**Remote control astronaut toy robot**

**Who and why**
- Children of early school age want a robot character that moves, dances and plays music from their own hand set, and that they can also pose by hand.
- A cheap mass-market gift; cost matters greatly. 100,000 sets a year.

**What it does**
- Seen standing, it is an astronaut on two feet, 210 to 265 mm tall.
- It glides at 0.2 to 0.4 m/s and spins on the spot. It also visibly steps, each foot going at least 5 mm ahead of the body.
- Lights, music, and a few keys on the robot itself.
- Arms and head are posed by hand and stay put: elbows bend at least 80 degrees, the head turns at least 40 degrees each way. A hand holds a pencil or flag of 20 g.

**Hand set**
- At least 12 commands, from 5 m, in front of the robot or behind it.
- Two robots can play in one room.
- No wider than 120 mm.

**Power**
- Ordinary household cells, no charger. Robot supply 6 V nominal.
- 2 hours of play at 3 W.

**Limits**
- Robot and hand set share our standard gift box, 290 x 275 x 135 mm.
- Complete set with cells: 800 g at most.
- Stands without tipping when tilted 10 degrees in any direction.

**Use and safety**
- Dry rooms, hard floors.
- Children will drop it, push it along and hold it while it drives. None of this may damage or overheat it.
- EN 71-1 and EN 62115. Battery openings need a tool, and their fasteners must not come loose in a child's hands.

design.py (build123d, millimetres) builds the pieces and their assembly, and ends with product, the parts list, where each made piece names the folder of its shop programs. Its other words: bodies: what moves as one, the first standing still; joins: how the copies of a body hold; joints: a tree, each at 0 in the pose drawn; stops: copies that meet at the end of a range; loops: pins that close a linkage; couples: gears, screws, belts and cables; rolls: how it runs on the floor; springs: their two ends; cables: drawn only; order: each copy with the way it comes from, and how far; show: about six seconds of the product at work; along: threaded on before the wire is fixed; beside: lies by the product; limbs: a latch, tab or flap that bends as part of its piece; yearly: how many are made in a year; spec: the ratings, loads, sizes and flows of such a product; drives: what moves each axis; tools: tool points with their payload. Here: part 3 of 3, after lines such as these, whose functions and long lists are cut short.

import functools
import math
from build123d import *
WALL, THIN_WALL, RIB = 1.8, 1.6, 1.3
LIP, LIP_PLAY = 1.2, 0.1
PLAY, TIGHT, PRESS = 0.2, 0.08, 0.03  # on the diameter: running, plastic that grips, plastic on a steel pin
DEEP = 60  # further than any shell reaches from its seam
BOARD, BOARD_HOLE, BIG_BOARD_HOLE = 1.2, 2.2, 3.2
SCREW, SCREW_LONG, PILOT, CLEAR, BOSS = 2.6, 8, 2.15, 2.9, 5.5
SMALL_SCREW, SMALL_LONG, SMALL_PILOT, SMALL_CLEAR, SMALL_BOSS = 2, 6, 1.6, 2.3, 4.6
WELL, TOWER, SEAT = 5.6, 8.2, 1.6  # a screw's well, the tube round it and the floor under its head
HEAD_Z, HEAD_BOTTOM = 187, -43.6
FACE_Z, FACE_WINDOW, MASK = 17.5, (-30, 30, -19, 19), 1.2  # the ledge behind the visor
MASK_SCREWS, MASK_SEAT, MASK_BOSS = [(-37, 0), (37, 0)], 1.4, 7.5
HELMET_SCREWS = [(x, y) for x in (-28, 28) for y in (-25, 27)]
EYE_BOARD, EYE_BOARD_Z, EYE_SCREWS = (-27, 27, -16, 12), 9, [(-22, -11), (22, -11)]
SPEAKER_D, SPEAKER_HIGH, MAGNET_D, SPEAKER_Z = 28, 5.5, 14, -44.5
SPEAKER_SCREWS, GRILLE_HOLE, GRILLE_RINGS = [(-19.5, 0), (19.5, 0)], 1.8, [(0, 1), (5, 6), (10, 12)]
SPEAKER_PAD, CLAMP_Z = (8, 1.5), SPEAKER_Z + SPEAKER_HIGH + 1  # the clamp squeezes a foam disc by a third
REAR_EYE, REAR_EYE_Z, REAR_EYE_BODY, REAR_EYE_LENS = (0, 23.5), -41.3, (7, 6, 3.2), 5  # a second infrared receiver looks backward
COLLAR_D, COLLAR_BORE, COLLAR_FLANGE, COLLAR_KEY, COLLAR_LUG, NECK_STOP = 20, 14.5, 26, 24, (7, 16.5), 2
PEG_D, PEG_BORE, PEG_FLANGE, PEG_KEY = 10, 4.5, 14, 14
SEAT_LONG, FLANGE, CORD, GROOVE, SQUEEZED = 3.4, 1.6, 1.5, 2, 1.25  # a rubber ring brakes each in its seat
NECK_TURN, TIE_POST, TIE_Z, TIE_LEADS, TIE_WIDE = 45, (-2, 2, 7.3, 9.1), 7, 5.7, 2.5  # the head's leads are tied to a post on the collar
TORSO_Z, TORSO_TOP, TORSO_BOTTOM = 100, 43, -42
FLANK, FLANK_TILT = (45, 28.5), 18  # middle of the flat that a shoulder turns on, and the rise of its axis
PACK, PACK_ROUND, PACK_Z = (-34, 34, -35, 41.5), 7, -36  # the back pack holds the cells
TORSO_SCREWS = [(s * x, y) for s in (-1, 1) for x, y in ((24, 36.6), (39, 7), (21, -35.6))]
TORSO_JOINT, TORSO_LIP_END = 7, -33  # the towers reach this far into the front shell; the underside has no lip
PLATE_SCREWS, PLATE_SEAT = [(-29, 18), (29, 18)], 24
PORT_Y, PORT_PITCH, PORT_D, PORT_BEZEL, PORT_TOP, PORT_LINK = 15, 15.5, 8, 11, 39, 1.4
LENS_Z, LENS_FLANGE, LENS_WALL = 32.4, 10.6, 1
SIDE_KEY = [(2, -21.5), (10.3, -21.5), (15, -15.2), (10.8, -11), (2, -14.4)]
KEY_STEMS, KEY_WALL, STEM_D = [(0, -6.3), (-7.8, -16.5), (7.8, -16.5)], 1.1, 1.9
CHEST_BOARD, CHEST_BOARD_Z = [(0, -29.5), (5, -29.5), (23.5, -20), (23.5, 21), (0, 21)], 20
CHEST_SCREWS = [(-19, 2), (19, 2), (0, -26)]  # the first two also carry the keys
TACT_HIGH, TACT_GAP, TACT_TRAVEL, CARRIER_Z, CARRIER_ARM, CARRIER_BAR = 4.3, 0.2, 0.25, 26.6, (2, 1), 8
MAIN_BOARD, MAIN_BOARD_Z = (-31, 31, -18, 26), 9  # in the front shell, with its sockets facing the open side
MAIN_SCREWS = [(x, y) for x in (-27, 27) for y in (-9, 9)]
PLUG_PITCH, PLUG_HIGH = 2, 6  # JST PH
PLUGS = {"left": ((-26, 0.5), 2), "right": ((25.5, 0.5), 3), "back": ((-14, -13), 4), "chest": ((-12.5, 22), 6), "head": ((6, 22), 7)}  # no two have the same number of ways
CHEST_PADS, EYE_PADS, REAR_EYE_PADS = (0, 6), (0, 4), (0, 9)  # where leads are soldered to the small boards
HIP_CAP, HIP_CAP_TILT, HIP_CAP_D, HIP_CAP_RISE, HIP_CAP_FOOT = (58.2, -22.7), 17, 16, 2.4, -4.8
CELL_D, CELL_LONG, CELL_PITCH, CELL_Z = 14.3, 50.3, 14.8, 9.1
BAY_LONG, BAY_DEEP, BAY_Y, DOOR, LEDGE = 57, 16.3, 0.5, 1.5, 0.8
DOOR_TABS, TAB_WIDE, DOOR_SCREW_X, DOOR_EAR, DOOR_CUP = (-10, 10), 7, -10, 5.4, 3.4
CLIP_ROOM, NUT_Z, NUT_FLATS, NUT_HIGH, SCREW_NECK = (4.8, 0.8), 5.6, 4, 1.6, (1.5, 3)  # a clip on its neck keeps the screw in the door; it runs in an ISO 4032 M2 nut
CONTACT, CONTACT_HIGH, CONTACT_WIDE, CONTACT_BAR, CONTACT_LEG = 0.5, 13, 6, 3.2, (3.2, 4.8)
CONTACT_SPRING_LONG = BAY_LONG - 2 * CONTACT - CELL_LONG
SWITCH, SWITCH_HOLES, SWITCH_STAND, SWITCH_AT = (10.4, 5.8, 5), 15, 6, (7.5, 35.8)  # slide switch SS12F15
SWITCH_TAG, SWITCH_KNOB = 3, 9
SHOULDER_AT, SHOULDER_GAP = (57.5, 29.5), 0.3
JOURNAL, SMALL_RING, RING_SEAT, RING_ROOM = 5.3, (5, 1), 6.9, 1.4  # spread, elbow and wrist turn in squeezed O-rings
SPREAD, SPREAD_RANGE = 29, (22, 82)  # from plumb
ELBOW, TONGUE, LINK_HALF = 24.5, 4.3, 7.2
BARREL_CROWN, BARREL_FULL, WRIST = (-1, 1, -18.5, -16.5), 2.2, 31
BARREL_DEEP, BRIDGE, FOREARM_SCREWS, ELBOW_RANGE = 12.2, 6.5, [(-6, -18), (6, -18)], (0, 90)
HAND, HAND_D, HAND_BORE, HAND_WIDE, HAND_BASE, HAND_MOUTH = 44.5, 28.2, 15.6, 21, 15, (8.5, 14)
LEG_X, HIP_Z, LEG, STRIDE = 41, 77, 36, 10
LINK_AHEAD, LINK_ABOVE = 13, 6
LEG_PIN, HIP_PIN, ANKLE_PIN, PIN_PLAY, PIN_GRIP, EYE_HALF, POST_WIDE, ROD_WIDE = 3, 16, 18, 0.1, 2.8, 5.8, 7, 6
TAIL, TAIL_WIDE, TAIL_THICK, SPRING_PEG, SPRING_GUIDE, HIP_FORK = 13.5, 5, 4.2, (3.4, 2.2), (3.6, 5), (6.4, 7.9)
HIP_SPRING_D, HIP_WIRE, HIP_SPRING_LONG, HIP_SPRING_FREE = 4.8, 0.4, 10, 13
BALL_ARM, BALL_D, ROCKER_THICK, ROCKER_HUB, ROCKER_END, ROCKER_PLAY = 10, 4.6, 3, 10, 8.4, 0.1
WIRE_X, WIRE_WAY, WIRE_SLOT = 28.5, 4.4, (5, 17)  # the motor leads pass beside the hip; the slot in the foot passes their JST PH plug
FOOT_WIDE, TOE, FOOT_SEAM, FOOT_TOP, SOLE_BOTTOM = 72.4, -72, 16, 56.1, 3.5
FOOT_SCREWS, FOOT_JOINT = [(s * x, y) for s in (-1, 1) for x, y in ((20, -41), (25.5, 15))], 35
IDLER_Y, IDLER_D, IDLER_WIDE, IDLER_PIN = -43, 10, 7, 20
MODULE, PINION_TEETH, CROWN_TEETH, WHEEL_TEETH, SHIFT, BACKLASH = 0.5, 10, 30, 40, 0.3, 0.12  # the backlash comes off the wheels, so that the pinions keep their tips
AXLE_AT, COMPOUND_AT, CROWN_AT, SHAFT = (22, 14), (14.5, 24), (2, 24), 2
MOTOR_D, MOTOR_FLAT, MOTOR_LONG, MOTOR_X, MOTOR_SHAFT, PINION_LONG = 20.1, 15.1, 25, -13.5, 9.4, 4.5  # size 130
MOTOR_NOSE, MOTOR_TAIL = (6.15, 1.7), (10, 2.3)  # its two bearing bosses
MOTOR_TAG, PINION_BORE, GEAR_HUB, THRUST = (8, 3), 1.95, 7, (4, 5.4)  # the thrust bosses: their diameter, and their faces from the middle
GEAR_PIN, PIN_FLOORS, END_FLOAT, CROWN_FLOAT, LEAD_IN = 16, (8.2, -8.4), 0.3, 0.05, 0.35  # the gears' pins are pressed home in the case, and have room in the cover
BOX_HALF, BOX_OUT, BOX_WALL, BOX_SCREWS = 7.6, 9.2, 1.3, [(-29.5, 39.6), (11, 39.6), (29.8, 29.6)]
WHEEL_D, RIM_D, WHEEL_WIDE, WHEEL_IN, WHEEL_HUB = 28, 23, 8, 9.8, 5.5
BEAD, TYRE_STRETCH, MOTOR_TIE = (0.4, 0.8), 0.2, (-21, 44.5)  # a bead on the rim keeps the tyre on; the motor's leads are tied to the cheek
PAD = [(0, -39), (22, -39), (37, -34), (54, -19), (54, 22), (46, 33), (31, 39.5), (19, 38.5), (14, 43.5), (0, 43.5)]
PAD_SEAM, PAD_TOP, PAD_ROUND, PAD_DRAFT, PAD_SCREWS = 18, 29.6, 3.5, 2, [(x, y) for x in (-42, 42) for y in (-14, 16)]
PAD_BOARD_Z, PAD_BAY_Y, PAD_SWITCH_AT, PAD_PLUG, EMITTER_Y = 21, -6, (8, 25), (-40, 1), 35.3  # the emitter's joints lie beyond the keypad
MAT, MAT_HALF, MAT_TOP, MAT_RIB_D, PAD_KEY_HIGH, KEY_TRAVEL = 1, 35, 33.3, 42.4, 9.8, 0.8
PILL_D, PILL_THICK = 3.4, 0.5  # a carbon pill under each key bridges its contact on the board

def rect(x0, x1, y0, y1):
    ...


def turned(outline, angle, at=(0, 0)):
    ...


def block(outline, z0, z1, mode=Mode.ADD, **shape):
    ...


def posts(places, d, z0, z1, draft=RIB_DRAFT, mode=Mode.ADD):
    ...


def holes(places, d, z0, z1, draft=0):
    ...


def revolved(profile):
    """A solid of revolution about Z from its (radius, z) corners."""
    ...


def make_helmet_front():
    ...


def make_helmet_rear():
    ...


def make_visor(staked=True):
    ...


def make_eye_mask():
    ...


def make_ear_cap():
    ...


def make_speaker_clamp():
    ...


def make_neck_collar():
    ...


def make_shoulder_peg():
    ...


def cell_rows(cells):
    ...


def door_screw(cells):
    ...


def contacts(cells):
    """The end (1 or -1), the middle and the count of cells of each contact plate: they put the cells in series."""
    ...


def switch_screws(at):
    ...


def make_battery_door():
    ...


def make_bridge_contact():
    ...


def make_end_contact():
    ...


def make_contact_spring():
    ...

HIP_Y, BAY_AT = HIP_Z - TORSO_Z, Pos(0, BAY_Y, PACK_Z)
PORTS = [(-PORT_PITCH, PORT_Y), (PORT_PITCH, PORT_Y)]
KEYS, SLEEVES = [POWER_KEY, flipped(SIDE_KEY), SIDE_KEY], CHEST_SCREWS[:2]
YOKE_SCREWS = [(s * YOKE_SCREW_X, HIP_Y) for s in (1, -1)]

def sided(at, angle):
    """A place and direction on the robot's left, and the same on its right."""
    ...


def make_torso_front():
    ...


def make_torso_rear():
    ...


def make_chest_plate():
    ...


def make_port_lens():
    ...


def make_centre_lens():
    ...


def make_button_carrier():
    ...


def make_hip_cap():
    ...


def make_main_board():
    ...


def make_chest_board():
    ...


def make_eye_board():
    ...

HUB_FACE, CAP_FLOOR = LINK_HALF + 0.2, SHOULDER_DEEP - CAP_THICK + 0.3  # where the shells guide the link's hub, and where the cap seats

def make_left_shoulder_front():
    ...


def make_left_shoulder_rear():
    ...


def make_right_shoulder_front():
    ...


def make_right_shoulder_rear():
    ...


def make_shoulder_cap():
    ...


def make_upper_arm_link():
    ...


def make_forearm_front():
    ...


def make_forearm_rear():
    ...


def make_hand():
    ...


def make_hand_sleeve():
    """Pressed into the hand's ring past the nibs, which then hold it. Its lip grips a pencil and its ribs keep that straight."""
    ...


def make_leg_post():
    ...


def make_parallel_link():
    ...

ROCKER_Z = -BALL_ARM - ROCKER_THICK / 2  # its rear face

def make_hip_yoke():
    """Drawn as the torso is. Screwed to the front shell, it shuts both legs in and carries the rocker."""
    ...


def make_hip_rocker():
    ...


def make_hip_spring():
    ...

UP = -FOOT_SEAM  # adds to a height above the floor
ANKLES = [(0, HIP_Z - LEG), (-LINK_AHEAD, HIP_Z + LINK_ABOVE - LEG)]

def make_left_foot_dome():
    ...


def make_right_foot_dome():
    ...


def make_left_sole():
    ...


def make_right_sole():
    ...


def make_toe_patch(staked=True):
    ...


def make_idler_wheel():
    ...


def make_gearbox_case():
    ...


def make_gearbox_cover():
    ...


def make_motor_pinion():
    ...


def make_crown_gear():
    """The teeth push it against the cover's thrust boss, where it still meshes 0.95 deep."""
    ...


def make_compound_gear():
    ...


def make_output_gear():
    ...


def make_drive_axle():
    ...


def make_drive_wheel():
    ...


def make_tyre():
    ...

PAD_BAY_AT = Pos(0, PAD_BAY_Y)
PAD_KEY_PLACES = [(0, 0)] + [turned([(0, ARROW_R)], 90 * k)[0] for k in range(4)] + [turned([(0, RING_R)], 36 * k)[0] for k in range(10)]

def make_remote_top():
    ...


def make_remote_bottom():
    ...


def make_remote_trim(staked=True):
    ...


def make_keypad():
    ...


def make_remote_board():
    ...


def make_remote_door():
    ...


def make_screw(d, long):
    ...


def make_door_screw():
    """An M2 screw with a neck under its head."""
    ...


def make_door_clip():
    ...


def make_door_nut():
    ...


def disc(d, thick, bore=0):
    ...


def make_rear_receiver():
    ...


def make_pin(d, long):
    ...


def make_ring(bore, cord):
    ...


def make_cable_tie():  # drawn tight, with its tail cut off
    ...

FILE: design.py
def make_cell():
    with BuildPart() as cell:
        posts([(0, 0)], CELL_D, 0, CELL_LONG - 1.2, 0)
        chamfer(cell.edges().filter_by(GeomType.CIRCLE), 0.45)
        posts([(0, 0)], 5.1, CELL_LONG - 1.2, CELL_LONG, 0)
    return cell.part


def make_motor():
    with BuildPart() as motor:
        with BuildSketch():
            Circle(MOTOR_D / 2)
            Rectangle(MOTOR_D, MOTOR_FLAT, mode=Mode.INTERSECT)
        extrude(amount=-MOTOR_LONG)
        posts([(0, 0)], MOTOR_NOSE[0], 0, MOTOR_NOSE[1], 0)
        posts([(0, 0)], MOTOR_TAIL[0], -MOTOR_LONG, -MOTOR_LONG - MOTOR_TAIL[1], 0)
        for y in (-MOTOR_TAG[1], MOTOR_TAG[1]):
            block(rect(MOTOR_TAG[0] - 0.2, MOTOR_TAG[0] + 0.2, y - 0.8, y + 0.8), -MOTOR_LONG, -MOTOR_LONG - 3, draft=0)
        holes([(0, 0)], SHAFT + 0.06, -MOTOR_LONG, 2)
    return motor.part


def make_motor_shaft():
    with BuildPart() as shaft:
        posts([(0, 0)], SHAFT, 0.1 - MOTOR_LONG, MOTOR_SHAFT, 0)
        chamfer(shaft.edges().filter_by(GeomType.CIRCLE), 0.2)
    return shaft.part


def make_speaker():
    r = SPEAKER_D / 2
    with BuildPart() as speaker:
        add(revolved([(0, 0.8), (r - 1.5, 0.3), (r - 1.5, 0), (r, 0), (r, 1.8), (MAGNET_D / 2 + 2, 3), (MAGNET_D / 2, 3), (MAGNET_D / 2, SPEAKER_HIGH), (0, SPEAKER_HIGH)]))
    return speaker.part


def make_speaker_pad():
    with BuildPart() as pad:
        posts([(0, 0)], SPEAKER_PAD[0], 0, -SPEAKER_PAD[1], 0)
    return pad.part


def make_slide_switch():
    long, wide, high = SWITCH
    with BuildPart() as switch:
        block(rect(-SWITCH_HOLES / 2 - 2.3, SWITCH_HOLES / 2 + 2.3, -wide / 2, wide / 2), 0, 0.5, r=1, draft=0)
        holes(switch_screws((0, 0)), BOARD_HOLE, 0, 1)
        block(rect(-long / 2, long / 2, -wide / 2, wide / 2), 0, high, draft=0)
        block(rect(0, 3, -1.5, 1.5), 0, -SWITCH_KNOB, draft=0)
        for x in (-SWITCH_TAG, 0, SWITCH_TAG):
            block(rect(x - 0.25, x + 0.25, -0.75, 0.75), high, high + 2.5, draft=0)
    return switch.part


# ---------------------------------------------------------------- places

def upright(z):
    return Location(Plane((0, 0, z), x_dir=(1, 0, 0), z_dir=(0, -1, 0)))


def across(x):
    return Location(Plane((x, 0, 0), x_dir=(0, 1, 0), z_dir=(1, 0, 0)))


def aimed(at, angle):
    """A piece that lies in a seam, its Z along the angle and its X square to the seam."""
    return Location(Plane((*at, 0), x_dir=(0, 0, 1), z_dir=(*turned([(1, 0)], angle)[0], 0)))


def spot(place, *point):
    return [round(v, 3) for v in (place * Pos(*point)).position]


def way(place, *direction):
    return [round(v, 5) for v in (place * Pos(*direction)).position - place.position]


SIDES = {"left": 1, "right": -1}  # the robot's own
HEAD, TORSO, BACK = upright(HEAD_Z), upright(TORSO_Z), Rot(180, 0, 0)
NECK, MAIN, ROCKER = Pos(0, 0, TORSO_Z + TORSO_TOP), TORSO * Pos(0, 0, MAIN_BOARD_Z) * Rot(0, 180, 0), TORSO * Pos(0, HIP_Y, ROCKER_Z)
PEGS = [TORSO * aimed(at, angle) for at, angle in sided(FLANK, FLANK_TILT)]
SHOULDERS = [TORSO * Pos(s * SHOULDER_AT[0], SHOULDER_AT[1]) for s in SIDES.values()]
ARMS = [place * Rot(0, 0, s * SPREAD) for place, s in zip(SHOULDERS, SIDES.values())]
FOREARMS = [place * Pos(0, -ELBOW) for place in ARMS]
BOXES = [across(s * LEG_X) for s in SIDES.values()]
FEET = [Pos(s * LEG_X, 0, FOOT_SEAM) for s in SIDES.values()]
HIPS = [(0, HIP_Z), (-LINK_AHEAD, HIP_Z + LINK_ABOVE)]
MOTORS = [place * Location(Plane((MOTOR_X, CROWN_AT[1], 0), x_dir=(0, 1, 0), z_dir=(1, 0, 0))) for place in BOXES]
AXLES = [BOXES[0] * Pos(AXLE_AT), BOXES[1] * Pos(AXLE_AT) * BACK]  # each wheel runs on the outer side of its foot
IDLERS = [place * Pos(IDLER_Y, IDLER_D / 2) for place in BOXES]
TIES = [NECK * Pos(0, 0, TIE_Z)]
TIES += [place * Location(Plane((MOTOR_TIE[0] - s * TIE_WIDE / 2, MOTOR_TIE[1], -s * (BOX_HALF + TIE_POST[3])), x_dir=(0, 1, 0), z_dir=(s, 0, 0))) for place, s in zip(BOXES, SIDES.values())]
REMOTE = Pos(181, -10, 0) * Rot(-PAD_DRAFT, 0, 0) * upright(0) * Rot(0, 0, 90) * Pos(PAD[3][0], 0, -PAD_SEAM)
BAYS = [(TORSO * BAY_AT, 4), (REMOTE * PAD_BAY_AT, 2)]
DOOR_SCREWS = [bay * Pos(door_screw(cells)) for bay, cells in BAYS]
SWITCHES = [TORSO * Pos(*SWITCH_AT, PACK_Z + WALL + SWITCH_STAND), REMOTE * Pos(*PAD_SWITCH_AT, WALL + SWITCH_STAND)]


def contact_places(span):
    return [bay * Location(Plane((end * BAY_LONG / 2, y, BAY_DEEP), x_dir=(0, end, 0), z_dir=(-end, 0, 0))) for bay, cells in BAYS for end, y, count in contacts(cells) if count == span]


def cell_places():
    """From the plate that carries the cell's spring; neighbours lie head to foot."""
    return [bay * Location(Plane((-(-1) ** k * (BAY_LONG / 2 - CONTACT), y, CELL_Z), x_dir=(0, 0, 1), z_dir=((-1) ** k, 0, 0))) for bay, cells in BAYS for k, y in enumerate(cell_rows(cells))]


def from_behind(place, places, z):
    return [place * Pos(*at, z) * BACK for at in places]


def from_front(place, places, z):
    return [place * Pos(*at, z) for at in places]


if __name__ == "__main__":
    screw, small_screw = make_screw(SCREW, SCREW_LONG), make_screw(SMALL_SCREW, SMALL_LONG)
    ear, hip_cap, port_lens, peg, shoulder_cap = make_ear_cap(), make_hip_cap(), make_port_lens(), make_shoulder_peg(), make_shoulder_cap()
    link, forearm_front, forearm_rear, hand = make_upper_arm_link(), make_forearm_front(), make_forearm_rear(), make_hand()
    leg_post, parallel_link, hip_spring, patch, idler = make_leg_post(), make_parallel_link(), make_hip_spring(), make_toe_patch(), make_idler_wheel()
    case, cover, motor, motor_shaft = make_gearbox_case(), make_gearbox_cover(), make_motor(), make_motor_shaft()
    pinion, crown, compound, output = make_motor_pinion(), make_crown_gear(), make_compound_gear(), make_output_gear()
    axle, wheel, tyre, peg_ring = make_drive_axle(), make_drive_wheel(), make_tyre(), make_ring(PEG_D - 2 * SQUEEZED, CORD)
    small_ring, cable_tie, hand_sleeve = make_ring(*SMALL_RING), make_cable_tie(), make_hand_sleeve()
    hip_pin, ankle_pin, gear_pin, idler_pin = make_pin(LEG_PIN, HIP_PIN), make_pin(LEG_PIN, ANKLE_PIN), make_pin(SHAFT, GEAR_PIN), make_pin(SHAFT, IDLER_PIN)
    captive_screw, clip, nut, pill = make_door_screw(), make_door_clip(), make_door_nut(), disc(PILL_D, PILL_THICK)
    bridge, end_contact, contact_spring, cell, switch = make_bridge_contact(), make_end_contact(), make_contact_spring(), make_cell(), make_slide_switch()
    assembly = Compound(children=[
        TORSO * make_torso_front(),  # Torso front-1
        TORSO * make_torso_rear(),  # Torso rear-1
        TORSO * make_chest_plate(),  # Chest plate-1
        *[p * port_lens for p in from_front(TORSO, PORTS, LENS_Z)],  # Port lens
        TORSO * Pos(0, PORT_Y, LENS_Z) * make_centre_lens(),  # Centre lens-1
        TORSO * make_button_carrier(),  # Button carrier-1
        TORSO * Pos(0, 0, CHEST_BOARD_Z) * make_chest_board(),  # Chest board-1
        MAIN * make_main_board(),  # Main board-1
        *[TORSO * aimed(at, angle) * hip_cap for at, angle in sided(HIP_CAP, HIP_CAP_TILT)],  # Hip cap
        *[p * screw for p in from_behind(TORSO, TORSO_SCREWS, TORSO_JOINT - SEAT)],  # Torso screw
        *[p * screw for p in from_behind(TORSO, PLATE_SCREWS, PLATE_SEAT - SEAT)],  # Chest plate screw
        *[p * small_screw for p in from_behind(TORSO, CHEST_SCREWS, CHEST_BOARD_Z)],  # Chest board screw
        *[p * screw for p in from_front(MAIN, MAIN_SCREWS, BOARD)],  # Main board screw
        TORSO * BAY_AT * make_battery_door(),  # Battery door-1
        *[p * Pos(0, 0, DOOR_CUP - 1.2) * BACK * captive_screw for p in DOOR_SCREWS],  # Door screw
        *[p * Pos(0, 0, DOOR_CUP) * clip for p in DOOR_SCREWS],  # Door clip
        *[p * Pos(0, 0, NUT_Z) * nut for p in DOOR_SCREWS],  # Door nut
        *[p * bridge for p in contact_places(2)],  # Bridge contact
        *[p * end_contact for p in contact_places(1)],  # End contact
        *[p * contact_spring for p in cell_places()],  # Contact spring
        *[p * Pos(0, 0, CONTACT_SPRING_LONG) * cell for p in cell_places()],  # Cell
        *[p * switch for p in SWITCHES],  # Slide switch
        *[p * small_screw for place in SWITCHES for p in from_front(place, switch_screws((0, 0)), 0.5)],  # Switch screw
        HEAD * make_helmet_front(),  # Helmet front-1
        HEAD * make_helmet_rear(),  # Helmet rear-1
        HEAD * make_visor(),  # Visor-1
        HEAD * make_eye_mask(),  # Eye mask-1
        HEAD * Pos(0, 0, EYE_BOARD_Z) * make_eye_board(),  # Eye board-1
        *[HEAD * aimed((0, 0), angle) * ear for angle in (0, 180)],  # Ear cap
        HEAD * Pos(0, 0, SPEAKER_Z) * make_speaker(),  # Speaker-1
        HEAD * Pos(0, 0, CLAMP_Z) * make_speaker_clamp(),  # Speaker clamp-1
        HEAD * Pos(0, 0, CLAMP_Z) * make_speaker_pad(),  # Speaker pad-1
        HEAD * Pos(*REAR_EYE, REAR_EYE_Z) * make_rear_receiver(),  # Rear receiver-1
        NECK * make_neck_collar(),  # Neck collar-1
        NECK * Pos(0, 0, -SEAT_LONG / 2) * make_ring(COLLAR_D - 2 * SQUEEZED, CORD),  # Neck friction ring-1
        *[p * cable_tie for p in TIES],  # Cable tie
        *[p * screw for p in from_behind(HEAD, HELMET_SCREWS, -LIP - SEAT)],  # Helmet screw
        *[p * screw for p in from_behind(HEAD, MASK_SCREWS, FACE_Z - MASK_SEAT)],  # Eye mask screw
        *[p * small_screw for p in from_behind(HEAD, EYE_SCREWS, EYE_BOARD_Z)],  # Eye board screw
        *[p * small_screw for p in from_front(HEAD, SPEAKER_SCREWS, CLAMP_Z + THIN_WALL)],  # Speaker screw
        SHOULDERS[0] * make_left_shoulder_front(),  # Left shoulder front-1
        SHOULDERS[0] * make_left_shoulder_rear(),  # Left shoulder rear-1
        SHOULDERS[1] * make_right_shoulder_front(),  # Right shoulder front-1
        SHOULDERS[1] * make_right_shoulder_rear(),  # Right shoulder rear-1
        *[p * Pos(0, 0, CAP_FLOOR) * shoulder_cap for p in SHOULDERS],  # Shoulder cap
        *[p * Pos(0, 0, -HUB_FACE - LIP - SEAT) * BACK * screw for p in SHOULDERS],  # Shoulder screw
        *[p * peg for p in PEGS],  # Shoulder peg
        *[p * Pos(0, 0, -SEAT_LONG / 2) * peg_ring for p in PEGS],  # Shoulder friction ring
        *[p * link for p in ARMS],  # Upper arm link
        *[p * Pos(0, 0, k * RING_ROOM - HUB_FACE) * small_ring for p in SHOULDERS for k in (1.5, 0.5)],  # Spread friction ring
        *[p * aimed((s * (TONGUE + PLAY + RING_ROOM / 2), 0), 0) * small_ring for p in FOREARMS for s in (1, -1)],  # Elbow friction ring
        *[p * aimed((0, RING_ROOM / 2 - WRIST), 90) * small_ring for p in FOREARMS],  # Wrist friction ring
        *[p * forearm_front for p in FOREARMS],  # Forearm front
        *[p * forearm_rear for p in FOREARMS],  # Forearm rear
        *[p * screw for place in FOREARMS for p in from_behind(place, FOREARM_SCREWS, -LIP - SEAT)],  # Forearm screw
        *[p * Pos(0, -HAND) * hand for p in FOREARMS],  # Hand
        *[p * Pos(0, -HAND) * hand_sleeve for p in FOREARMS],  # Hand sleeve
        *[p * Pos(HIPS[0]) * leg_post for p in BOXES],  # Leg post
        *[p * Pos(HIPS[1]) * parallel_link for p in BOXES],  # Parallel link
        *[p * Pos(*at, -HIP_PIN / 2) * hip_pin for p in BOXES for at in HIPS],  # Hip pin

        *[p * Pos(*at, -ANKLE_PIN / 2) * ankle_pin for p in BOXES for at in ANKLES],  # Ankle pin
        *[p * aimed((-TAIL_WIDE / 2, HIP_Z + TAIL), 180) * hip_spring for p in BOXES],  # Hip spring
        TORSO * make_hip_yoke(),  # Hip yoke-1
        *[p * screw for p in from_behind(TORSO, YOKE_SCREWS, TORSO_JOINT - LIP - SEAT)],  # Yoke screw
        ROCKER * make_hip_rocker(),  # Hip rocker-1
        ROCKER * Pos(0, 0, -ROCKER_PLAY) * BACK * disc(7, 0.5, 3.2),  # Rocker washer-1
        ROCKER * Pos(0, 0, -ROCKER_PLAY - 0.5) * BACK * screw,  # Rocker screw-1
        FEET[0] * make_left_foot_dome(),  # Left foot dome-1
        FEET[1] * make_right_foot_dome(),  # Right foot dome-1
        FEET[0] * make_left_sole(),  # Left sole-1
        FEET[1] * make_right_sole(),  # Right sole-1
        *[Pos(s * LEG_X, 0) * upright(0) * patch for s in SIDES.values()],  # Toe patch
        *[p * screw for place in FEET for p in from_behind(place, FOOT_SCREWS, FOOT_JOINT + UP - LIP - SEAT)],  # Sole screw
        *[p * case for p in BOXES],  # Gearbox case
        *[p * cover for p in BOXES],  # Gearbox cover
        *[p * screw for place in BOXES for p in from_behind(place, BOX_SCREWS, -LIP - SEAT)],  # Gearbox screw
        *[p * motor for p in MOTORS],  # Motor
        *[p * motor_shaft for p in MOTORS],  # Motor shaft
        *[p * Pos(0, 0, MOTOR_SHAFT - PINION_LONG) * pinion for p in MOTORS],  # Motor pinion
        *[p * Pos(*at, PIN_FLOORS[0] - GEAR_PIN) * gear_pin for p in BOXES for at in (CROWN_AT, COMPOUND_AT)],  # Gear pin
        *[p * Pos(CROWN_AT) * crown for p in BOXES],  # Crown gear
        *[p * Pos(COMPOUND_AT) * Rot(0, 0, 180 / WHEEL_TEETH) * compound for p in BOXES],  # Compound gear
        *[p * Pos(AXLE_AT) * output for p in BOXES],  # Output gear
        *[p * axle for p in AXLES],  # Drive axle
        *[p * Pos(0, 0, WHEEL_IN) * wheel for p in AXLES],  # Drive wheel
        *[p * Pos(0, 0, WHEEL_IN) * tyre for p in AXLES],  # Tyre
        *[p * idler for p in IDLERS],  # Idler wheel
        *[p * Pos(0, 0, -IDLER_PIN / 2) * idler_pin for p in IDLERS],  # Idler pin
        REMOTE * make_remote_bottom(),  # Remote bottom-1
        REMOTE * make_remote_top(),  # Remote top-1
        REMOTE * Pos(0, 0, PAD_TOP) * make_remote_trim(),  # Remote trim-1
        REMOTE * Pos(0, 0, PAD_BOARD_Z) * make_remote_board(),  # Remote board-1
        REMOTE * Pos(0, 0, PAD_BOARD_Z + BOARD) * make_keypad(),  # Keypad-1
        *[p * pill for p in from_front(REMOTE, PAD_KEY_PLACES, PAD_BOARD_Z + BOARD + KEY_TRAVEL)],  # Key pill
        REMOTE * PAD_BAY_AT * make_remote_door(),  # Remote door-1
        *[p * screw for p in from_behind(REMOTE, PAD_SCREWS, PAD_BOARD_Z - SEAT)],  # Remote screw
    ])


# ---------------------------------------------------------------- product

WHITE, BLUE, GREY, BLACK, NATURAL = "#f3f2f0 plastic", "#3f8fdb plastic", "#9b9c9e plastic", "black plastic", "#ece8dc plastic"
POM = "acetal (POM)"
MADE = {
    ("ABS", WHITE): ["Torso front", "Torso rear", "Battery door", "Helmet front", "Helmet rear", "Speaker clamp", "Left shoulder front", "Left shoulder rear", "Right shoulder front",
                     "Right shoulder rear", "Forearm front", "Forearm rear", "Leg post", "Parallel link", "Hip yoke", "Left foot dome", "Right foot dome", "Remote trim"],
    ("ABS", BLUE): ["Chest plate", "Button carrier", "Hip cap", "Ear cap", "Shoulder cap", "Upper arm link", "Hand", "Left sole", "Right sole", "Toe patch"],
    ("ABS", GREY): ["Remote bottom", "Remote top", "Remote door"],
    ("ABS", BLACK): ["Eye mask", "Drive wheel"],
    ("PC", "smoked black plastic"): ["Visor", "Port lens", "Centre lens"],
    (POM, NATURAL): ["Neck collar", "Shoulder peg", "Motor pinion", "Compound gear", "Hip rocker"],
    (POM, WHITE): ["Idler wheel"],
    ("PA6", NATURAL): ["Crown gear", "Output gear", "Gearbox case", "Gearbox cover"],
    ("TPE", "black rubber"): ["Tyre", "Hand sleeve"],
    ("silicone", "white rubber"): ["Keypad"],
    ("brass C260", "nickel"): ["Bridge contact", "End contact"],
    ("spring steel", "nickel"): ["Contact spring"],
    ("stainless steel 304", "stainless steel"): ["Hip spring"],
    ("cold-heading steel C10C", "nickel"): ["Drive axle"],
    ("FR4", "green"): ["Main board", "Chest board", "Eye board", "Remote board"],
}
MOTOR = "brushed DC motor 130, 6 V, 9000 rpm, 3.5 mN m stall, with knurled shaft and 100 nF suppression capacitor"
pieces = {name: {"folder": name.lower().replace(" ", "_"), "material": material, "finish": finish} for (material, finish), names in MADE.items() for name in names}
for name in ("Visor", "Toe patch", "Remote trim", "Bridge contact", "End contact"):
    pieces[name]["set"] = True
pieces |= {f"{name} screw": {"bought": f"TAPPING {SCREW}x{SCREW_LONG}"} for name in ("Torso", "Chest plate", "Main board", "Helmet", "Eye mask", "Shoulder", "Forearm", "Yoke", "Rocker", "Sole", "Gearbox", "Remote")}
pieces |= {f"{name} screw": {"bought": f"TAPPING {SMALL_SCREW}x{SMALL_LONG}"} for name in ("Chest board", "Switch", "Eye board", "Speaker")}
pieces |= {f"{name} friction ring": {"bought": "ORING {}x{}".format(*SMALL_RING)} for name in ("Spread", "Elbow", "Wrist")}
pieces |= {f"{name} pin": {"bought": f"centre-knurled pin {LEG_PIN} x {long}", "material": "steel", "finish": "nickel", "grams": grams} for name, long, grams in (("Hip", HIP_PIN, 0.9), ("Ankle", ANKLE_PIN, 1))}
pieces |= {
    "Cable tie": {"bought": "nylon cable tie 2.5 x 100", "material": "PA6", "finish": NATURAL, "grams": 0.1},
    "Speaker pad": {"bought": "self-adhesive foam disc {} x {}".format(*SPEAKER_PAD), "material": "foam", "finish": "black rubber", "grams": 0.02},
    "Door screw": {"bought": f"captive pan head screw M{SMALL_SCREW} x {SMALL_LONG}, necked", "material": "steel", "finish": "nickel", "grams": 0.2,
                   "threads": [{"male": True, "d": SMALL_SCREW, "pitch": 0.4, "from": [0, 0, -SCREW_NECK[1]], "to": [0, 0, -SMALL_LONG]}]},
    "Door clip": {"bought": f"DIN6799 {SCREW_NECK[0]}"},
    "Door nut": {"bought": f"ISO4032 M{SMALL_SCREW}"},
    "Rocker washer": {"bought": "ISO7089 M3"},
    "Key pill": {"bought": f"conductive carbon pill {PILL_D} x {PILL_THICK}, under 100 ohm", "material": "silicone", "finish": "black rubber", "grams": 0.005},
    "Rear receiver": {"bought": "infrared receiver module 38 kHz, 2.7 to 5.5 V, side view", "material": "epoxy", "finish": BLACK, "grams": 0.3},
    "Gear pin": {"bought": f"ISO2338 {SHAFT}x{GEAR_PIN}"},
    "Idler pin": {"bought": f"ISO2338 {SHAFT}x{IDLER_PIN}"},
    "Neck friction ring": {"bought": f"ORING {COLLAR_D - 2 * SQUEEZED}x{CORD}"},
    "Shoulder friction ring": {"bought": f"ORING {PEG_D - 2 * SQUEEZED}x{CORD}"},
    "Cell": {"bought": "CELL AA", "grams": 23},
    "Motor": {"bought": MOTOR, "material": "steel", "finish": "zinc steel", "grams": 16},
    "Motor shaft": {"bought": MOTOR, "material": "steel", "finish": "steel", "grams": 0.8},
    "Speaker": {"bought": "speaker 28 mm, 8 ohm, 0.5 W", "material": "steel", "finish": "zinc steel", "grams": 6},
    "Slide switch": {"bought": "slide switch SS12F15 G9, 50 V 0.5 A", "material": "steel", "finish": "nickel", "grams": 1},
}


def copies(name, count=1, group=1):
    """The names of the group-th lot of count copies."""
    return [f"{name}-{(group - 1) * count + k + 1}" for k in range(count)]


def hinge(name, on, place, axis=(0, 0, 1), moves=None, **more):
    return {"name": name, "type": "hinge", "on": on, "moves": moves or name, "at": spot(place, 0, 0, 0), "axis": way(place, *axis), **more}


def put(names, side=None, travel=30):
    return {"put": [names] if isinstance(names, str) else names} | ({"from": list(side), "travel": travel} if side else {})


def group(name, *steps):
    return {"group": name, "steps": list(steps)}


def lead(colour, d, *points):
    return {"d": d, "finish": f"{colour} plastic", "through": [[body, spot(place, *at)] for body, place, at in points]}


def pin_at(at, k, count):
    """Pin k of a row at the plugs' pitch."""
    return at[0] + (k - (count - 1) / 2) * PLUG_PITCH, at[1]


def plug(name, k, out=0):
    at, count = PLUGS[name]
    return "torso", MAIN, (*pin_at(at, k, count), BOARD + PLUG_HIGH + out)


def door_steps(k):
    """The cells go in against their springs; the door, with its captive screw, is hooked in at its foot, swung shut and screwed."""
    bay, cells = BAYS[k]
    out, foot = way(bay, 0, 0, -1), -cells * CELL_PITCH / 2
    return [put([f"Cell-{4 * k + n + 1}" for n in range(cells)], out),
            {"put": [f"@door {k + 1}"], "turn": {"at": spot(bay, 0, foot, 0.8), "axis": way(bay, -1, 0, 0), "angle": 15}, "path": [way(bay, 0, 2.6, -0.7), way(bay, 0, 0, -30)]}]


def bay_steps(k, bridges):
    bay, cells = BAYS[k]
    out, inward = way(bay, 0, 0, -1), way(bay, 0, 0, 1)
    return [put(f"@{name}", out) for name in bridges] + [put(f"Door nut-{k + 1}", inward, 50), put(f"Slide switch-{k + 1}", inward, 50), put(copies("Switch screw", 2, k + 1), inward, 50)]


FRONT, REAR, ABOVE, BELOW, LEFT, RIGHT = (0, -1, 0), (0, 1, 0), (0, 0, 1), (0, 0, -1), (1, 0, 0), (-1, 0, 0)
PAD_FACE, PAD_BACK = way(REMOTE, 0, 0, 1), way(REMOTE, 0, 0, -1)
PILLS = copies("Key pill", len(PAD_KEY_PLACES))
ROCKER_TURN = round(math.degrees(math.asin(BALL_ARM * math.sin(math.radians(STRIDE)) / LEG_X)), 2)
BALL_CREEP = math.degrees(math.atan(BALL_ARM / LEG_X))  # at a stride the ball slides 0.15 forward in the rocker's eye, and this far outward of straight
SPRUNG = {"End contact-1": 1, "Bridge contact-1": 2, "Bridge contact-2": 3, "Bridge contact-3": 4, "End contact-3": 5, "Bridge contact-4": 6}  # the spring on each plate

bodies = {"torso": ["Torso front-1"],  # with all that is not listed
          "head": ["Helmet front-1", "Helmet rear-1", "Visor-1", "Eye mask-1", "Eye board-1", "Speaker-1", "Speaker clamp-1", "Speaker pad-1", "Rear receiver-1", "Neck collar-1", "Neck friction ring-1", "Cable tie-1",
                   *copies("Ear cap", 2), *copies("Helmet screw", 4), *copies("Eye mask screw", 2), *copies("Eye board screw", 2), *copies("Speaker screw", 2)],
          "hip rocker": ["Hip rocker-1"]}
joints = [hinge("neck", "torso", NECK, moves="head", range=[-NECK_TURN, NECK_TURN], holds_by=["Neck friction ring-1", "Torso front-1"])]
stops = [{"joint": "neck", "at": s * NECK_TURN, "between": ["Neck collar-1", "Torso front-1"]} for s in (1, -1)]
joins = [["Remote trim-1", "Remote top-1", "stake"], ["Cable tie-1", "Neck collar-1", "tie"], ["Speaker pad-1", "Speaker clamp-1", "glue"]]
joins += [["Remote trim-1", "Remote top-1", "glue"]]  # solvent cement holds the thin bars down between the pegs
joins += [["Visor-1", "Helmet front-1", "stake"], ["Door nut-1", "Torso rear-1", "press"], ["Door nut-2", "Remote bottom-1", "press"]]
joins += [["Keypad-1", pill, "overmould"] for pill in PILLS]
joins += [[f"Contact spring-{n}", plate, "solder"] for plate, n in SPRUNG.items()]
joins += [[plate, "Torso rear-1", "stake"] for plate in (*copies("Bridge contact", 3), *copies("End contact", 2))]
joins += [[plate, "Remote bottom-1", "stake"] for plate in ("Bridge contact-4", *copies("End contact", 2, 2))]
loops, couples, springs, drives, tools, order = [], [], [], [], [], []

for n, (side, s) in enumerate(SIDES.items(), 1):
    k, Side = n - 1, side.title()
    one = lambda *names: [f"{name}-{n}" for name in names]
    shell, lid, dome_, sole = (f"{Side} {name}-1" for name in ("shoulder front", "shoulder rear", "foot dome", "sole"))
    hip_pins, ankle_pins, gear_pins = (copies(name, 2, n) for name in ("Hip pin", "Ankle pin", "Gear pin"))
    spread_rings, elbow_rings, tie = copies("Spread friction ring", 2, n), copies("Elbow friction ring", 2, n), f"Cable tie-{n + 1}"
    bodies |= {
        f"{side} shoulder": [shell, lid, *one("Shoulder cap", "Shoulder screw", "Shoulder peg", "Shoulder friction ring")],
        f"{side} upper arm": [*one("Upper arm link"), *spread_rings, *elbow_rings],
        f"{side} forearm": [*one("Forearm front", "Forearm rear"), *copies("Forearm screw", 2, n)],
        f"{side} hand": one("Hand", "Hand sleeve", "Wrist friction ring"),
        f"{side} leg": [*one("Leg post"), hip_pins[0], ankle_pins[0]],
        f"{side} link": [*one("Parallel link"), hip_pins[1], ankle_pins[1]],
        f"{side} foot": [dome_, sole, tie, *one("Toe patch", "Gearbox case", "Gearbox cover", "Motor", "Idler pin"), *copies("Sole screw", 4, n), *copies("Gearbox screw", 3, n), *gear_pins],
        f"{side} wheel": one("Drive axle", "Output gear", "Drive wheel", "Tyre"),
        f"{side} compound gear": one("Compound gear"),
        f"{side} crown gear": one("Crown gear"),
        f"{side} rotor": one("Motor shaft", "Motor pinion"),
        f"{side} idler": one("Idler wheel"),
    }
    spread = [angle - SPREAD for angle in SPREAD_RANGE]
    joints += [
        # The arm goes all round only when it is spread; hanging, it meets the thigh
        hinge(f"{side} shoulder", "torso", PEGS[k], (0, 0, -s), after={f"{side} spread": 45}, holds_by=[*one("Shoulder friction ring"), "Torso front-1"]),
        hinge(f"{side} spread", f"{side} shoulder", SHOULDERS[k], (0, 0, s), f"{side} upper arm", range=spread, holds_by=[spread_rings[0], *one("Shoulder cap")]),
        hinge(f"{side} elbow", f"{side} upper arm", FOREARMS[k], (-1, 0, 0), f"{side} forearm", range=list(ELBOW_RANGE), holds_by=[elbow_rings[0], *one("Forearm front")]),
        hinge(f"{side} wrist", f"{side} forearm", FOREARMS[k] * Pos(0, -WRIST), (0, -1, 0), f"{side} hand", holds_by=one("Wrist friction ring", "Forearm front")),
        hinge(f"{side} hip", "torso", BOXES[k] * Pos(HIPS[0]), moves=f"{side} leg", range=[-STRIDE, STRIDE]),
        hinge(f"{side} link", "torso", BOXES[k] * Pos(HIPS[1]), range=[-STRIDE, STRIDE]),
        hinge(f"{side} ankle", f"{side} leg", BOXES[k] * Pos(ANKLES[0]), moves=f"{side} foot", range=[-STRIDE, STRIDE]),
        hinge(f"{side} wheel", f"{side} foot", BOXES[k] * Pos(AXLE_AT)),
        hinge(f"{side} compound gear", f"{side} foot", BOXES[k] * Pos(COMPOUND_AT)),
        hinge(f"{side} crown gear", f"{side} foot", BOXES[k] * Pos(CROWN_AT)),
        hinge(f"{side} rotor", f"{side} foot", MOTORS[k]),
        hinge(f"{side} idler", f"{side} foot", IDLERS[k]),
    ]
    stops += [{"joint": f"{side} spread", "at": angle, "between": [*one("Upper arm link"), shell]} for angle in spread]
    stops += [{"joint": f"{side} elbow", "at": angle, "between": one(half, "Upper arm link")} for angle, half in zip(ELBOW_RANGE, ("Forearm rear", "Forearm front"))]
    stops += [{"joint": f"{side} hip", "at": STRIDE, "between": [*one("Leg post"), "Torso rear-1"]}, {"joint": f"{side} hip", "at": -STRIDE, "between": [*one("Parallel link"), "Torso front-1"]}]
    loops.append({"between": [f"{side} link", f"{side} foot"], "at": spot(BOXES[k], *ANKLES[1], 0), "axis": list(LEFT)})
    loops.append({"between": ["hip rocker", f"{side} leg"], "type": "slot", "at": spot(BOXES[k], BALL_ARM, HIP_Z, 0), "axis": way(Rot(0, 0, s * BALL_CREEP), *LEFT), "along": way(Rot(0, 0, s * BALL_CREEP), *FRONT)})
    couples += [
        {"follows": f"{side} compound gear", "drive": f"{side} wheel", "ratio": -WHEEL_TEETH / PINION_TEETH, "between": one("Compound gear", "Output gear")},
        {"follows": f"{side} crown gear", "drive": f"{side} compound gear", "ratio": -WHEEL_TEETH / PINION_TEETH, "between": one("Crown gear", "Compound gear")},
        {"follows": f"{side} rotor", "drive": f"{side} crown gear", "ratio": -CROWN_TEETH / PINION_TEETH, "between": one("Motor pinion", "Crown gear")},
    ]
    springs.append({"copy": f"Hip spring-{n}", "from": ["torso", spot(BOXES[k], -TAIL_WIDE / 2 - HIP_SPRING_LONG, HIP_Z + TAIL, 0)], "to": [f"{side} leg", spot(BOXES[k], -TAIL_WIDE / 2, HIP_Z + TAIL, 0)]})
    drives.append({"joint": f"{side} wheel", "by": one("Motor", "Motor shaft"), "rated": 0.03, "peak": 0.12, "speed": 1125})  # 48:1, three stages at 90%
    tools.append({"on": f"Hand-{n}", "at": spot(FOREARMS[k], 0, -HAND + HAND_BORE / 2, 0), "payload_kg": 0.02})  # a pencil or a flag in the ring
    joins += [[*pair, "press"] for pair in (one("Motor pinion", "Motor shaft"), one("Output gear", "Drive axle"), one("Drive wheel", "Drive axle"), one("Tyre", "Drive wheel"), one("Hand sleeve", "Hand"))]
    joins += [[pin, *one(name), "press"] for pins in (hip_pins, ankle_pins) for pin, name in zip(pins, ("Leg post", "Parallel link"))]
    joins += [[pin, *one("Gearbox case"), "press"] for pin in gear_pins]
    joins += [[*one("Toe patch"), dome_, "stake"], [tie, *one("Gearbox cover" if s > 0 else "Gearbox case"), "tie"]]
    outward = (s, 0, 0)
    order += [
        group(f"{side} motor", put(one("Motor", "Motor shaft")), put(one("Motor pinion"), REAR)),
        group(f"{side} axle", put(one("Drive axle")), put(one("Output gear"), (-s, 0, 0))),
        group(f"{side} tyred wheel", put(one("Drive wheel")), put(one("Tyre"), outward)),
        group(f"{side} post", put(one("Leg post")), put(ankle_pins[0], LEFT)),
        group(f"{side} rod", put(one("Parallel link")), put(ankle_pins[1], LEFT)),
        group(f"{side} gearbox", put(one("Gearbox case")), put(gear_pins, RIGHT), put(f"@{side} motor", RIGHT), put(one("Compound gear"), RIGHT), put(one("Crown gear"), RIGHT),
              put(f"@{side} axle", RIGHT, 40), put(f"@{side} post", RIGHT), put(f"@{side} rod", RIGHT), put(one("Gearbox cover"), RIGHT), put(copies("Gearbox screw", 3, n), RIGHT), put(f"@{side} tyred wheel", outward),
              put(tie) | {"in_place": "tied"}),
        group(f"{side} roller", put(one("Idler pin")), put(one("Idler wheel"), LEFT)),
        group(f"{side} boot", put(dome_), put(one("Toe patch"), FRONT)),
        group(f"{side} foot", put(sole), put(f"@{side} roller", ABOVE, 40), put(f"@{side} gearbox", ABOVE, 40), put(f"@{side} boot", ABOVE, 90), put(copies("Sole screw", 4, n), BELOW, 50),
              put(hip_pins, LEFT)),
        group(f"{side} link", put(one("Upper arm link")), *(put(ring, REAR) for ring in spread_rings), *(put(ring, way(FOREARMS[k], w, 0, 0)) for ring, w in zip(elbow_rings, (1, -1)))),
        group(f"{side} hand", put(one("Hand")), put(one("Hand sleeve"), FRONT), put(one("Wrist friction ring")) | {"in_place": "opened"}),
        group(f"{side} forearm", put(one("Forearm front")), put(f"@{side} hand", REAR), put(f"@{side} link", REAR), put(one("Forearm rear"), REAR), put(copies("Forearm screw", 2, n), REAR)),
        group(f"{side} peg", put(one("Shoulder peg")), put(one("Shoulder friction ring")) | {"in_place": "opened"}),
        group(f"{side} arm", put(shell), put(one("Shoulder cap"), FRONT), put(f"@{side} peg", REAR), put(f"@{side} forearm", REAR, 35), put(lid, REAR), put(one("Shoulder screw"), REAR)),
    ]

joints.append(hinge("hip rocker", "torso", ROCKER, range=[-ROCKER_TURN, ROCKER_TURN]))
for n, door in enumerate(("Battery door-1", "Remote door-1"), 1):
    bay = BAYS[n - 1][0]
    order.append(group(f"door {n}", put(door), put(f"Door screw-{n}", way(bay, 0, 0, -1)), put(f"Door clip-{n}", way(bay, -1, 0, 0), 10)))
for plate, n in SPRUNG.items():
    order.append(group(f"contact {n}", put(plate), put(f"Contact spring-{n}", way(cell_places()[n - 1], 0, 0, 1))))
order += [
    group("eyes", put("Eye mask-1"), put("Eye board-1", REAR), put(copies("Eye board screw", 2), REAR)),
    group("collar", put("Neck collar-1"), put("Neck friction ring-1") | {"in_place": "opened"}),
    group("clamp", put("Speaker clamp-1"), put("Speaker pad-1", REAR)),
    group("back of head", put("Helmet rear-1"), put(["Speaker-1", "Rear receiver-1"], FRONT, 55), put("@clamp", FRONT, 55), put(copies("Speaker screw", 2), FRONT, 55)),
    group("head", put("Helmet front-1"), put("@eyes", FRONT, 45), put(copies("Eye mask screw", 2), REAR), put("Visor-1", FRONT), put(copies("Ear cap", 2), REAR), put("@collar", REAR),
          put("Cable tie-1") | {"in_place": "tied"}, put("@back of head", REAR), put(copies("Helmet screw", 4), REAR, 55)),
    group("back", put("Torso rear-1"), put("End contact-2", REAR), *bay_steps(0, [f"contact {n}" for n in (1, 2, 3, 4)])),
    group("keys", put(PILLS), put("Keypad-1", PAD_FACE)),
    group("remote face", put("Remote top-1"), put("Remote trim-1", PAD_FACE), put("@keys", PAD_BACK), put("Remote board-1", PAD_BACK)),
    group("remote", put("Remote bottom-1"), put("End contact-4", PAD_BACK), *bay_steps(1, ["contact 5", "contact 6"]), put("@remote face", PAD_FACE), put(copies("Remote screw", 4), PAD_BACK, 35), *door_steps(1)),
    put("Torso front-1"), put([*copies("Port lens", 2), "Centre lens-1"], FRONT), put("Chest plate-1", FRONT), put(copies("Chest plate screw", 2), REAR, 40),
    put("Button carrier-1", REAR, 45), put("Chest board-1", REAR), put(copies("Chest board screw", 3), REAR, 35), put("Main board-1", REAR), put(copies("Main board screw", 4), REAR),
    put(copies("Hip spring", 2), REAR), put("@left foot", REAR, 80), put("@right foot", REAR, 80), put("Hip yoke-1", REAR), put(copies("Yoke screw", 2), REAR),
    put("Hip rocker-1", REAR), put("Rocker washer-1", REAR), put("Rocker screw-1", REAR), put(copies("Hip cap", 2), REAR), put("@left arm", REAR), put("@right arm", REAR), put("@head", REAR, 55),
    put("@back", REAR, 60), put(copies("Torso screw", 6), REAR, 55), *door_steps(0), put("@remote", LEFT, 40),
]

# Supply: four AA cells, 6 V, 2 A at most -> plug "back" -> 1.5 A resettable fuse -> two FETs back to back, which also block a reversed pack.
#   The slide switch -> plug "back" works their gates, and so cuts the drives and all else without carrying their current.
#   6 V rail, with a 6.5 V suppressor that takes what the motors generate when the robot is pushed: a dual bridge with current limit and thermal shutdown
#   -> a 0.3 A resettable fuse a motor (it trips at 0.6 A; 0.25 A running, 0.9 A stalled) -> plugs "left" and "right" -> two 26 AWG leads down each leg.
#   The controller reads the bridges' shunts and stops a motor that has stalled for half a second. It ramps each start, stop and reversal at 0.12 g, half of what lifts the toes.
#   3.3 V logic rail, 0.09 A of its regulator's 0.25: controller; 4 MB of flash with the songs; eye lamps and both infrared receivers -> plug "head" -> four leads through the neck,
#   and three on to the rear receiver; three keys on one line and three lamps -> plug "chest" -> six leads.
#   3.3 V sound rail, 0.4 A at the peaks from a 0.5 A regulator of its own: amplifier -> plug "head" -> two leads through the neck to the speaker.
# Hand set: two AA cells, 3 V, 0.1 A -> slide switch -> plug on its board, with 0.2 A resettable fuse, a FET against reversed cells, controller, infrared emitter and channel lamp.
# Four plugs are made in the open front shell. The leads to the back, to the back of the helmet and in the hand set lie in loops, so that those halves part by 80 mm or more.
TAG_END, SWITCH_TOP = (1.2 - BAY_LONG / 2, BAY_DEEP + 2.9), SWITCH[2] + 2
BACK_LOOP = [(-17, 17), (-20, 7), (-13, 0), (0, 4), (12, 8), (19, 3), (18, -5)]
in_torso = lambda *points: [("torso", TORSO, at) for at in points]
in_head = lambda *points: [("head", HEAD, at) for at in points]
in_tie = lambda x, y: [("head", NECK, (x, y, TIE_Z + rise)) for rise in (-2, 4)]
in_remote = lambda *points: [("torso", REMOTE, at) for at in points]
plugged = lambda name, k: [plug(name, k, 4), plug(name, k)]
looped = lambda k: in_torso(*((x, y, -8.6 - 1.3 * k) for x, y in BACK_LOOP), (17 - 2 * k, -11, -7.5)) + plugged("back", k)
tag = lambda k, row: ("torso", BAYS[k][0], (TAG_END[0], cell_rows(BAYS[k][1])[row], TAG_END[1]))
pole = lambda k, x: ("torso", SWITCHES[k], (x, 0, SWITCH_TOP))
pad_plug = lambda s: in_remote(*((PAD_PLUG[0], PAD_PLUG[1] + s * PLUG_PITCH / 2, PAD_BOARD_Z - PLUG_HIGH - out) for out in (4, 0)))
cables = [
    *(lead("grey", 0.9, pole(0, k * SWITCH_TAG), *in_torso((7 + 3 * k, 34, -14), (2, 29 - k, -9 - 1.3 * k), (-9, 24, -8.6 - 1.3 * k)), *looped(k)) for k in range(2)),
    lead("black", 1.2, tag(0, 0), *in_torso((-23, -17, -15), (-20, -4, -15), (-5, 12, -15), (2, 21, -14), (-6, 26, -12), (-12, 22.5, -11.2)), *looped(2)),
    lead("red", 1.2, tag(0, -1), *in_torso((-23, 25, -15), (-14, 30, -15), (-7, 28, -15), (-9, 22, -13.5)), *looped(3)),
    lead("red", 1.2, tag(1, -1), *in_remote((-32, 5, 19.3), (-35, 13, 13), (-20, 25, 13), (0, 27, 17)), pole(1, 0)),
    lead("red", 1.2, pole(1, SWITCH_TAG), *in_remote((14, 27, 17), (19, 31, 14), (14, 33, 8), (-10, 31, 9), (-28, 29, 11), (-35.5, 21, 11), (-35.5, 11, 7), (-38.5, 4.5, 7)), *pad_plug(1)),
    lead("black", 1.2, tag(1, 0), *in_remote((-32, -12.5, 19.3), (-34.5, -7, 14), (-33, 10, 9), (-25, 21, 7), (-19, 28, 5), (-26, 33, 4), (-34, 27, 4), (-35, 12, 3.5), (-38, 2.5, 5)), *pad_plug(-1)),
]
for k, colour in enumerate(("red", "black", "yellow", "green")):
    x = pin_at((0, 0), k, 4)[0]
    cables.append(lead(colour, 0.9, *plugged("head", k)[::-1], *in_torso((-3 - x, 25, -6), (-4 - x, 30, -5), (-2 - x, 33.5, -2), (-x, 37, -1)), *in_tie(-x / 2, TIE_LEADS),
                       *in_head((-x, -18, -7), (x, -2, -2), (*pin_at(EYE_PADS, k, 4), EYE_BOARD_Z - 4), (*pin_at(EYE_PADS, k, 4), EYE_BOARD_Z))))
for k, colour in enumerate(("blue", "white")):
    x = pin_at((0, 0), k, 2)[0]
    cables.append(lead(colour, 0.9, *plugged("head", 5 + k)[::-1], *in_torso((-11 - x, 25, -6), (-10 - x, 30, -6), (-5 - x, 34, -4.5), (-x, 37.5, -3.5)), *in_tie(-x / 2, TIE_LEADS + 1),
                       *in_head((-3 - x, -24, -9), (-16, -12 - x, -9), (-29 - x, 4, -12), (-20, 18 + x, -18), (-9 + x, 6, -24), (-4 + 2 * x, -10, -30), (3 * x, -12, -37), (3 * x, -10.5, SPEAKER_Z + 2.4))))
for k, colour in enumerate(("yellow", "black", "red")):
    x, y, z = pin_at((0, 0), k, 3)[0], REAR_EYE[1], REAR_EYE_Z + REAR_EYE_BODY[2] - 0.8
    cables.append(lead(colour, 0.9, *in_head((*pin_at(REAR_EYE_PADS, k, 3), EYE_BOARD_Z), (*pin_at(REAR_EYE_PADS, k, 3), EYE_BOARD_Z - 4), (7 + x, 5, -4), (11 + x, -12, -5), (14 + x, -28, -10),
                                             (15 + x, -31, -20), (17 + x, -22, -27), (25 + x, -6, -26), (25 + x, 9, -26), (17, y + x - 3, -30), (12, y + x, z + 1.5), (REAR_EYE_BODY[0] / 2 + 2.8, y + x, z))))
for k, colour in enumerate(("black", "red", "green", "orange", "blue", "white")):
    x = -pin_at((0, 0), k, 6)[0]
    cables.append(lead(colour, 0.9, *plugged("chest", k)[::-1], *in_torso((12.5 + x, 25.5, -5.5), (12 + x, 30, -2), (10 + x, 30.5, 7), (7 + x, 26, 13.5), (2 + x, 12, 14), (x, CHEST_PADS[1] + 0.5, 16.5), (x, CHEST_PADS[1], CHEST_BOARD_Z))))
for n, (side, s) in enumerate(SIDES.items()):
    for k, (colour, w) in enumerate((("red", 1), ("black", -1))):
        x, z, y = -s * (LEG_X - WIRE_X), CROWN_AT[1] + MOTOR_TAG[0], MOTOR_X - MOTOR_LONG - 2.8
        tied = [(MOTOR_TIE[0] + along, MOTOR_TIE[1], -s * (BOX_OUT + 1.15 + 0.58 * w)) for along in (-2.5, 2.5)]
        down = [(y, z, w * MOTOR_TAG[1]), (y - 4, z + 3.5, w * MOTOR_TAG[1] - 2 * s), (y - 1, z + 9.5 + w / 2, x), *tied, (-6 + w, 47, x - s), (0.8 * w, FOOT_TOP - 2, x)]
        up = in_torso((s * WIRE_X, TORSO_BOTTOM + 2, -0.8 * w), (s * 27.5, -33.5, 1 - 0.8 * w), (s * 22.5, -28.5, 2 - 0.8 * w), (s * 20, -22, 2 - 0.8 * w), (s * 22.5, -13, -0.8 * w), (s * (25.5 + w), -6.5, -4.5),
                      (s * (26 + w), -2, -5.5))
        cables.append(lead(colour, 1.2, *[(f"{side} foot", BOXES[n], at) for at in down], *up, *plugged(side, k)))


def key_limb(name, box, root, stem):
    """A key bends its spring arm until the switch under it has closed."""
    (x0, x1, y0, y1), lever = box, Vector(root) - Vector(stem)
    axis = (1, 0, 0) if root[0] == 0 else (0, -math.copysign(1, root[0]), 0)
    return {"name": name, "of": "Button carrier-1", "box": [[x0, y0, CARRIER_Z - 1], [x1, y1, DEEP]], "at": spot(TORSO, *root, CARRIER_Z + CARRIER_ARM[1] / 2), "axis": way(TORSO, *axis),
            "range": [0, round(math.degrees((TACT_GAP + TACT_TRAVEL) / lever.length), 1)]}


ARM_ROOT = (SLEEVES[1][0] - 0.2, SIDE_KEY[2][1])
limbs = [key_limb("power key", (-9, 9, -11.4, CARRIER_BAR - 0.8), (0, CARRIER_BAR - 0.8), KEY_STEMS[0]),
         key_limb("music key", (-ARM_ROOT[0], -1.7, -22, -10.8), (-ARM_ROOT[0], ARM_ROOT[1]), KEY_STEMS[1]),
         key_limb("light key", (1.7, ARM_ROOT[0], -22, -10.8), ARM_ROOT, KEY_STEMS[2])]
HAND_SET = [*(f"Remote {name}-1" for name in ("bottom", "top", "trim", "board", "door")), *copies("Remote screw", 4), "Keypad-1", *PILLS, "Bridge contact-4", "Slide switch-2",
            *copies("End contact", 2, 2), *copies("Switch screw", 2, 2), *copies("Contact spring", 2, 3), *copies("Cell", 2, 3), "Door screw-2", "Door clip-2", "Door nut-2"]
STEP = LEG * math.sin(math.radians(STRIDE))

product = {
    "name": "Remote-control astronaut toy robot",
    "yearly": 100000,
    "pieces": pieces, "bodies": bodies, "joins": joins, "joints": joints, "stops": stops, "loops": loops, "couples": couples, "springs": springs,
    "limbs": limbs, "drives": drives, "tools": tools, "cables": cables, "order": order,
    "rolls": {"along": list(FRONT), "wheels": [["left wheel", "Tyre-1"], ["right wheel", "Tyre-2"], ["left idler", "Idler wheel-1"], ["right idler", "Idler wheel-2"]]},
    "beside": HAND_SET,
    "show": [
        {"light": True, "seconds": 0.3},
        *({"move": {"roll": round(n * STEP, 2), "left hip": hip, "right hip": -hip}, "seconds": 0.4} for n, hip in ((1, -STRIDE), (3, STRIDE), (5, -STRIDE), (7, STRIDE), (8, 0))),
        {"move": {"roll": 150}, "seconds": 0.8},
        {"move": {"left spread": 45, "right spread": 30, "left elbow": 45, "right elbow": 70, "neck": -40}, "seconds": 0.7},
        {"move": {"left shoulder": 120, "right shoulder": 35, "left wrist": 90, "right wrist": -90, "neck": 25}, "seconds": 0.9},
        {"move": {"roll": 0}, "seconds": 1},
        {"move": {"left shoulder": 0, "right shoulder": 0, "left elbow": 0, "right elbow": 0, "left wrist": 0, "right wrist": 0, "neck": 0}, "seconds": 0.7},
        {"move": {"left spread": 0, "right spread": 0}, "seconds": 0.4},
    ],
    "spec": {"grams": 630, "volts": 6, "watts": 3, "run_hours": 2, "size": [None, None, 237]},  # estimate: 524 g of robot and 106 g of hand set, both with cells
}
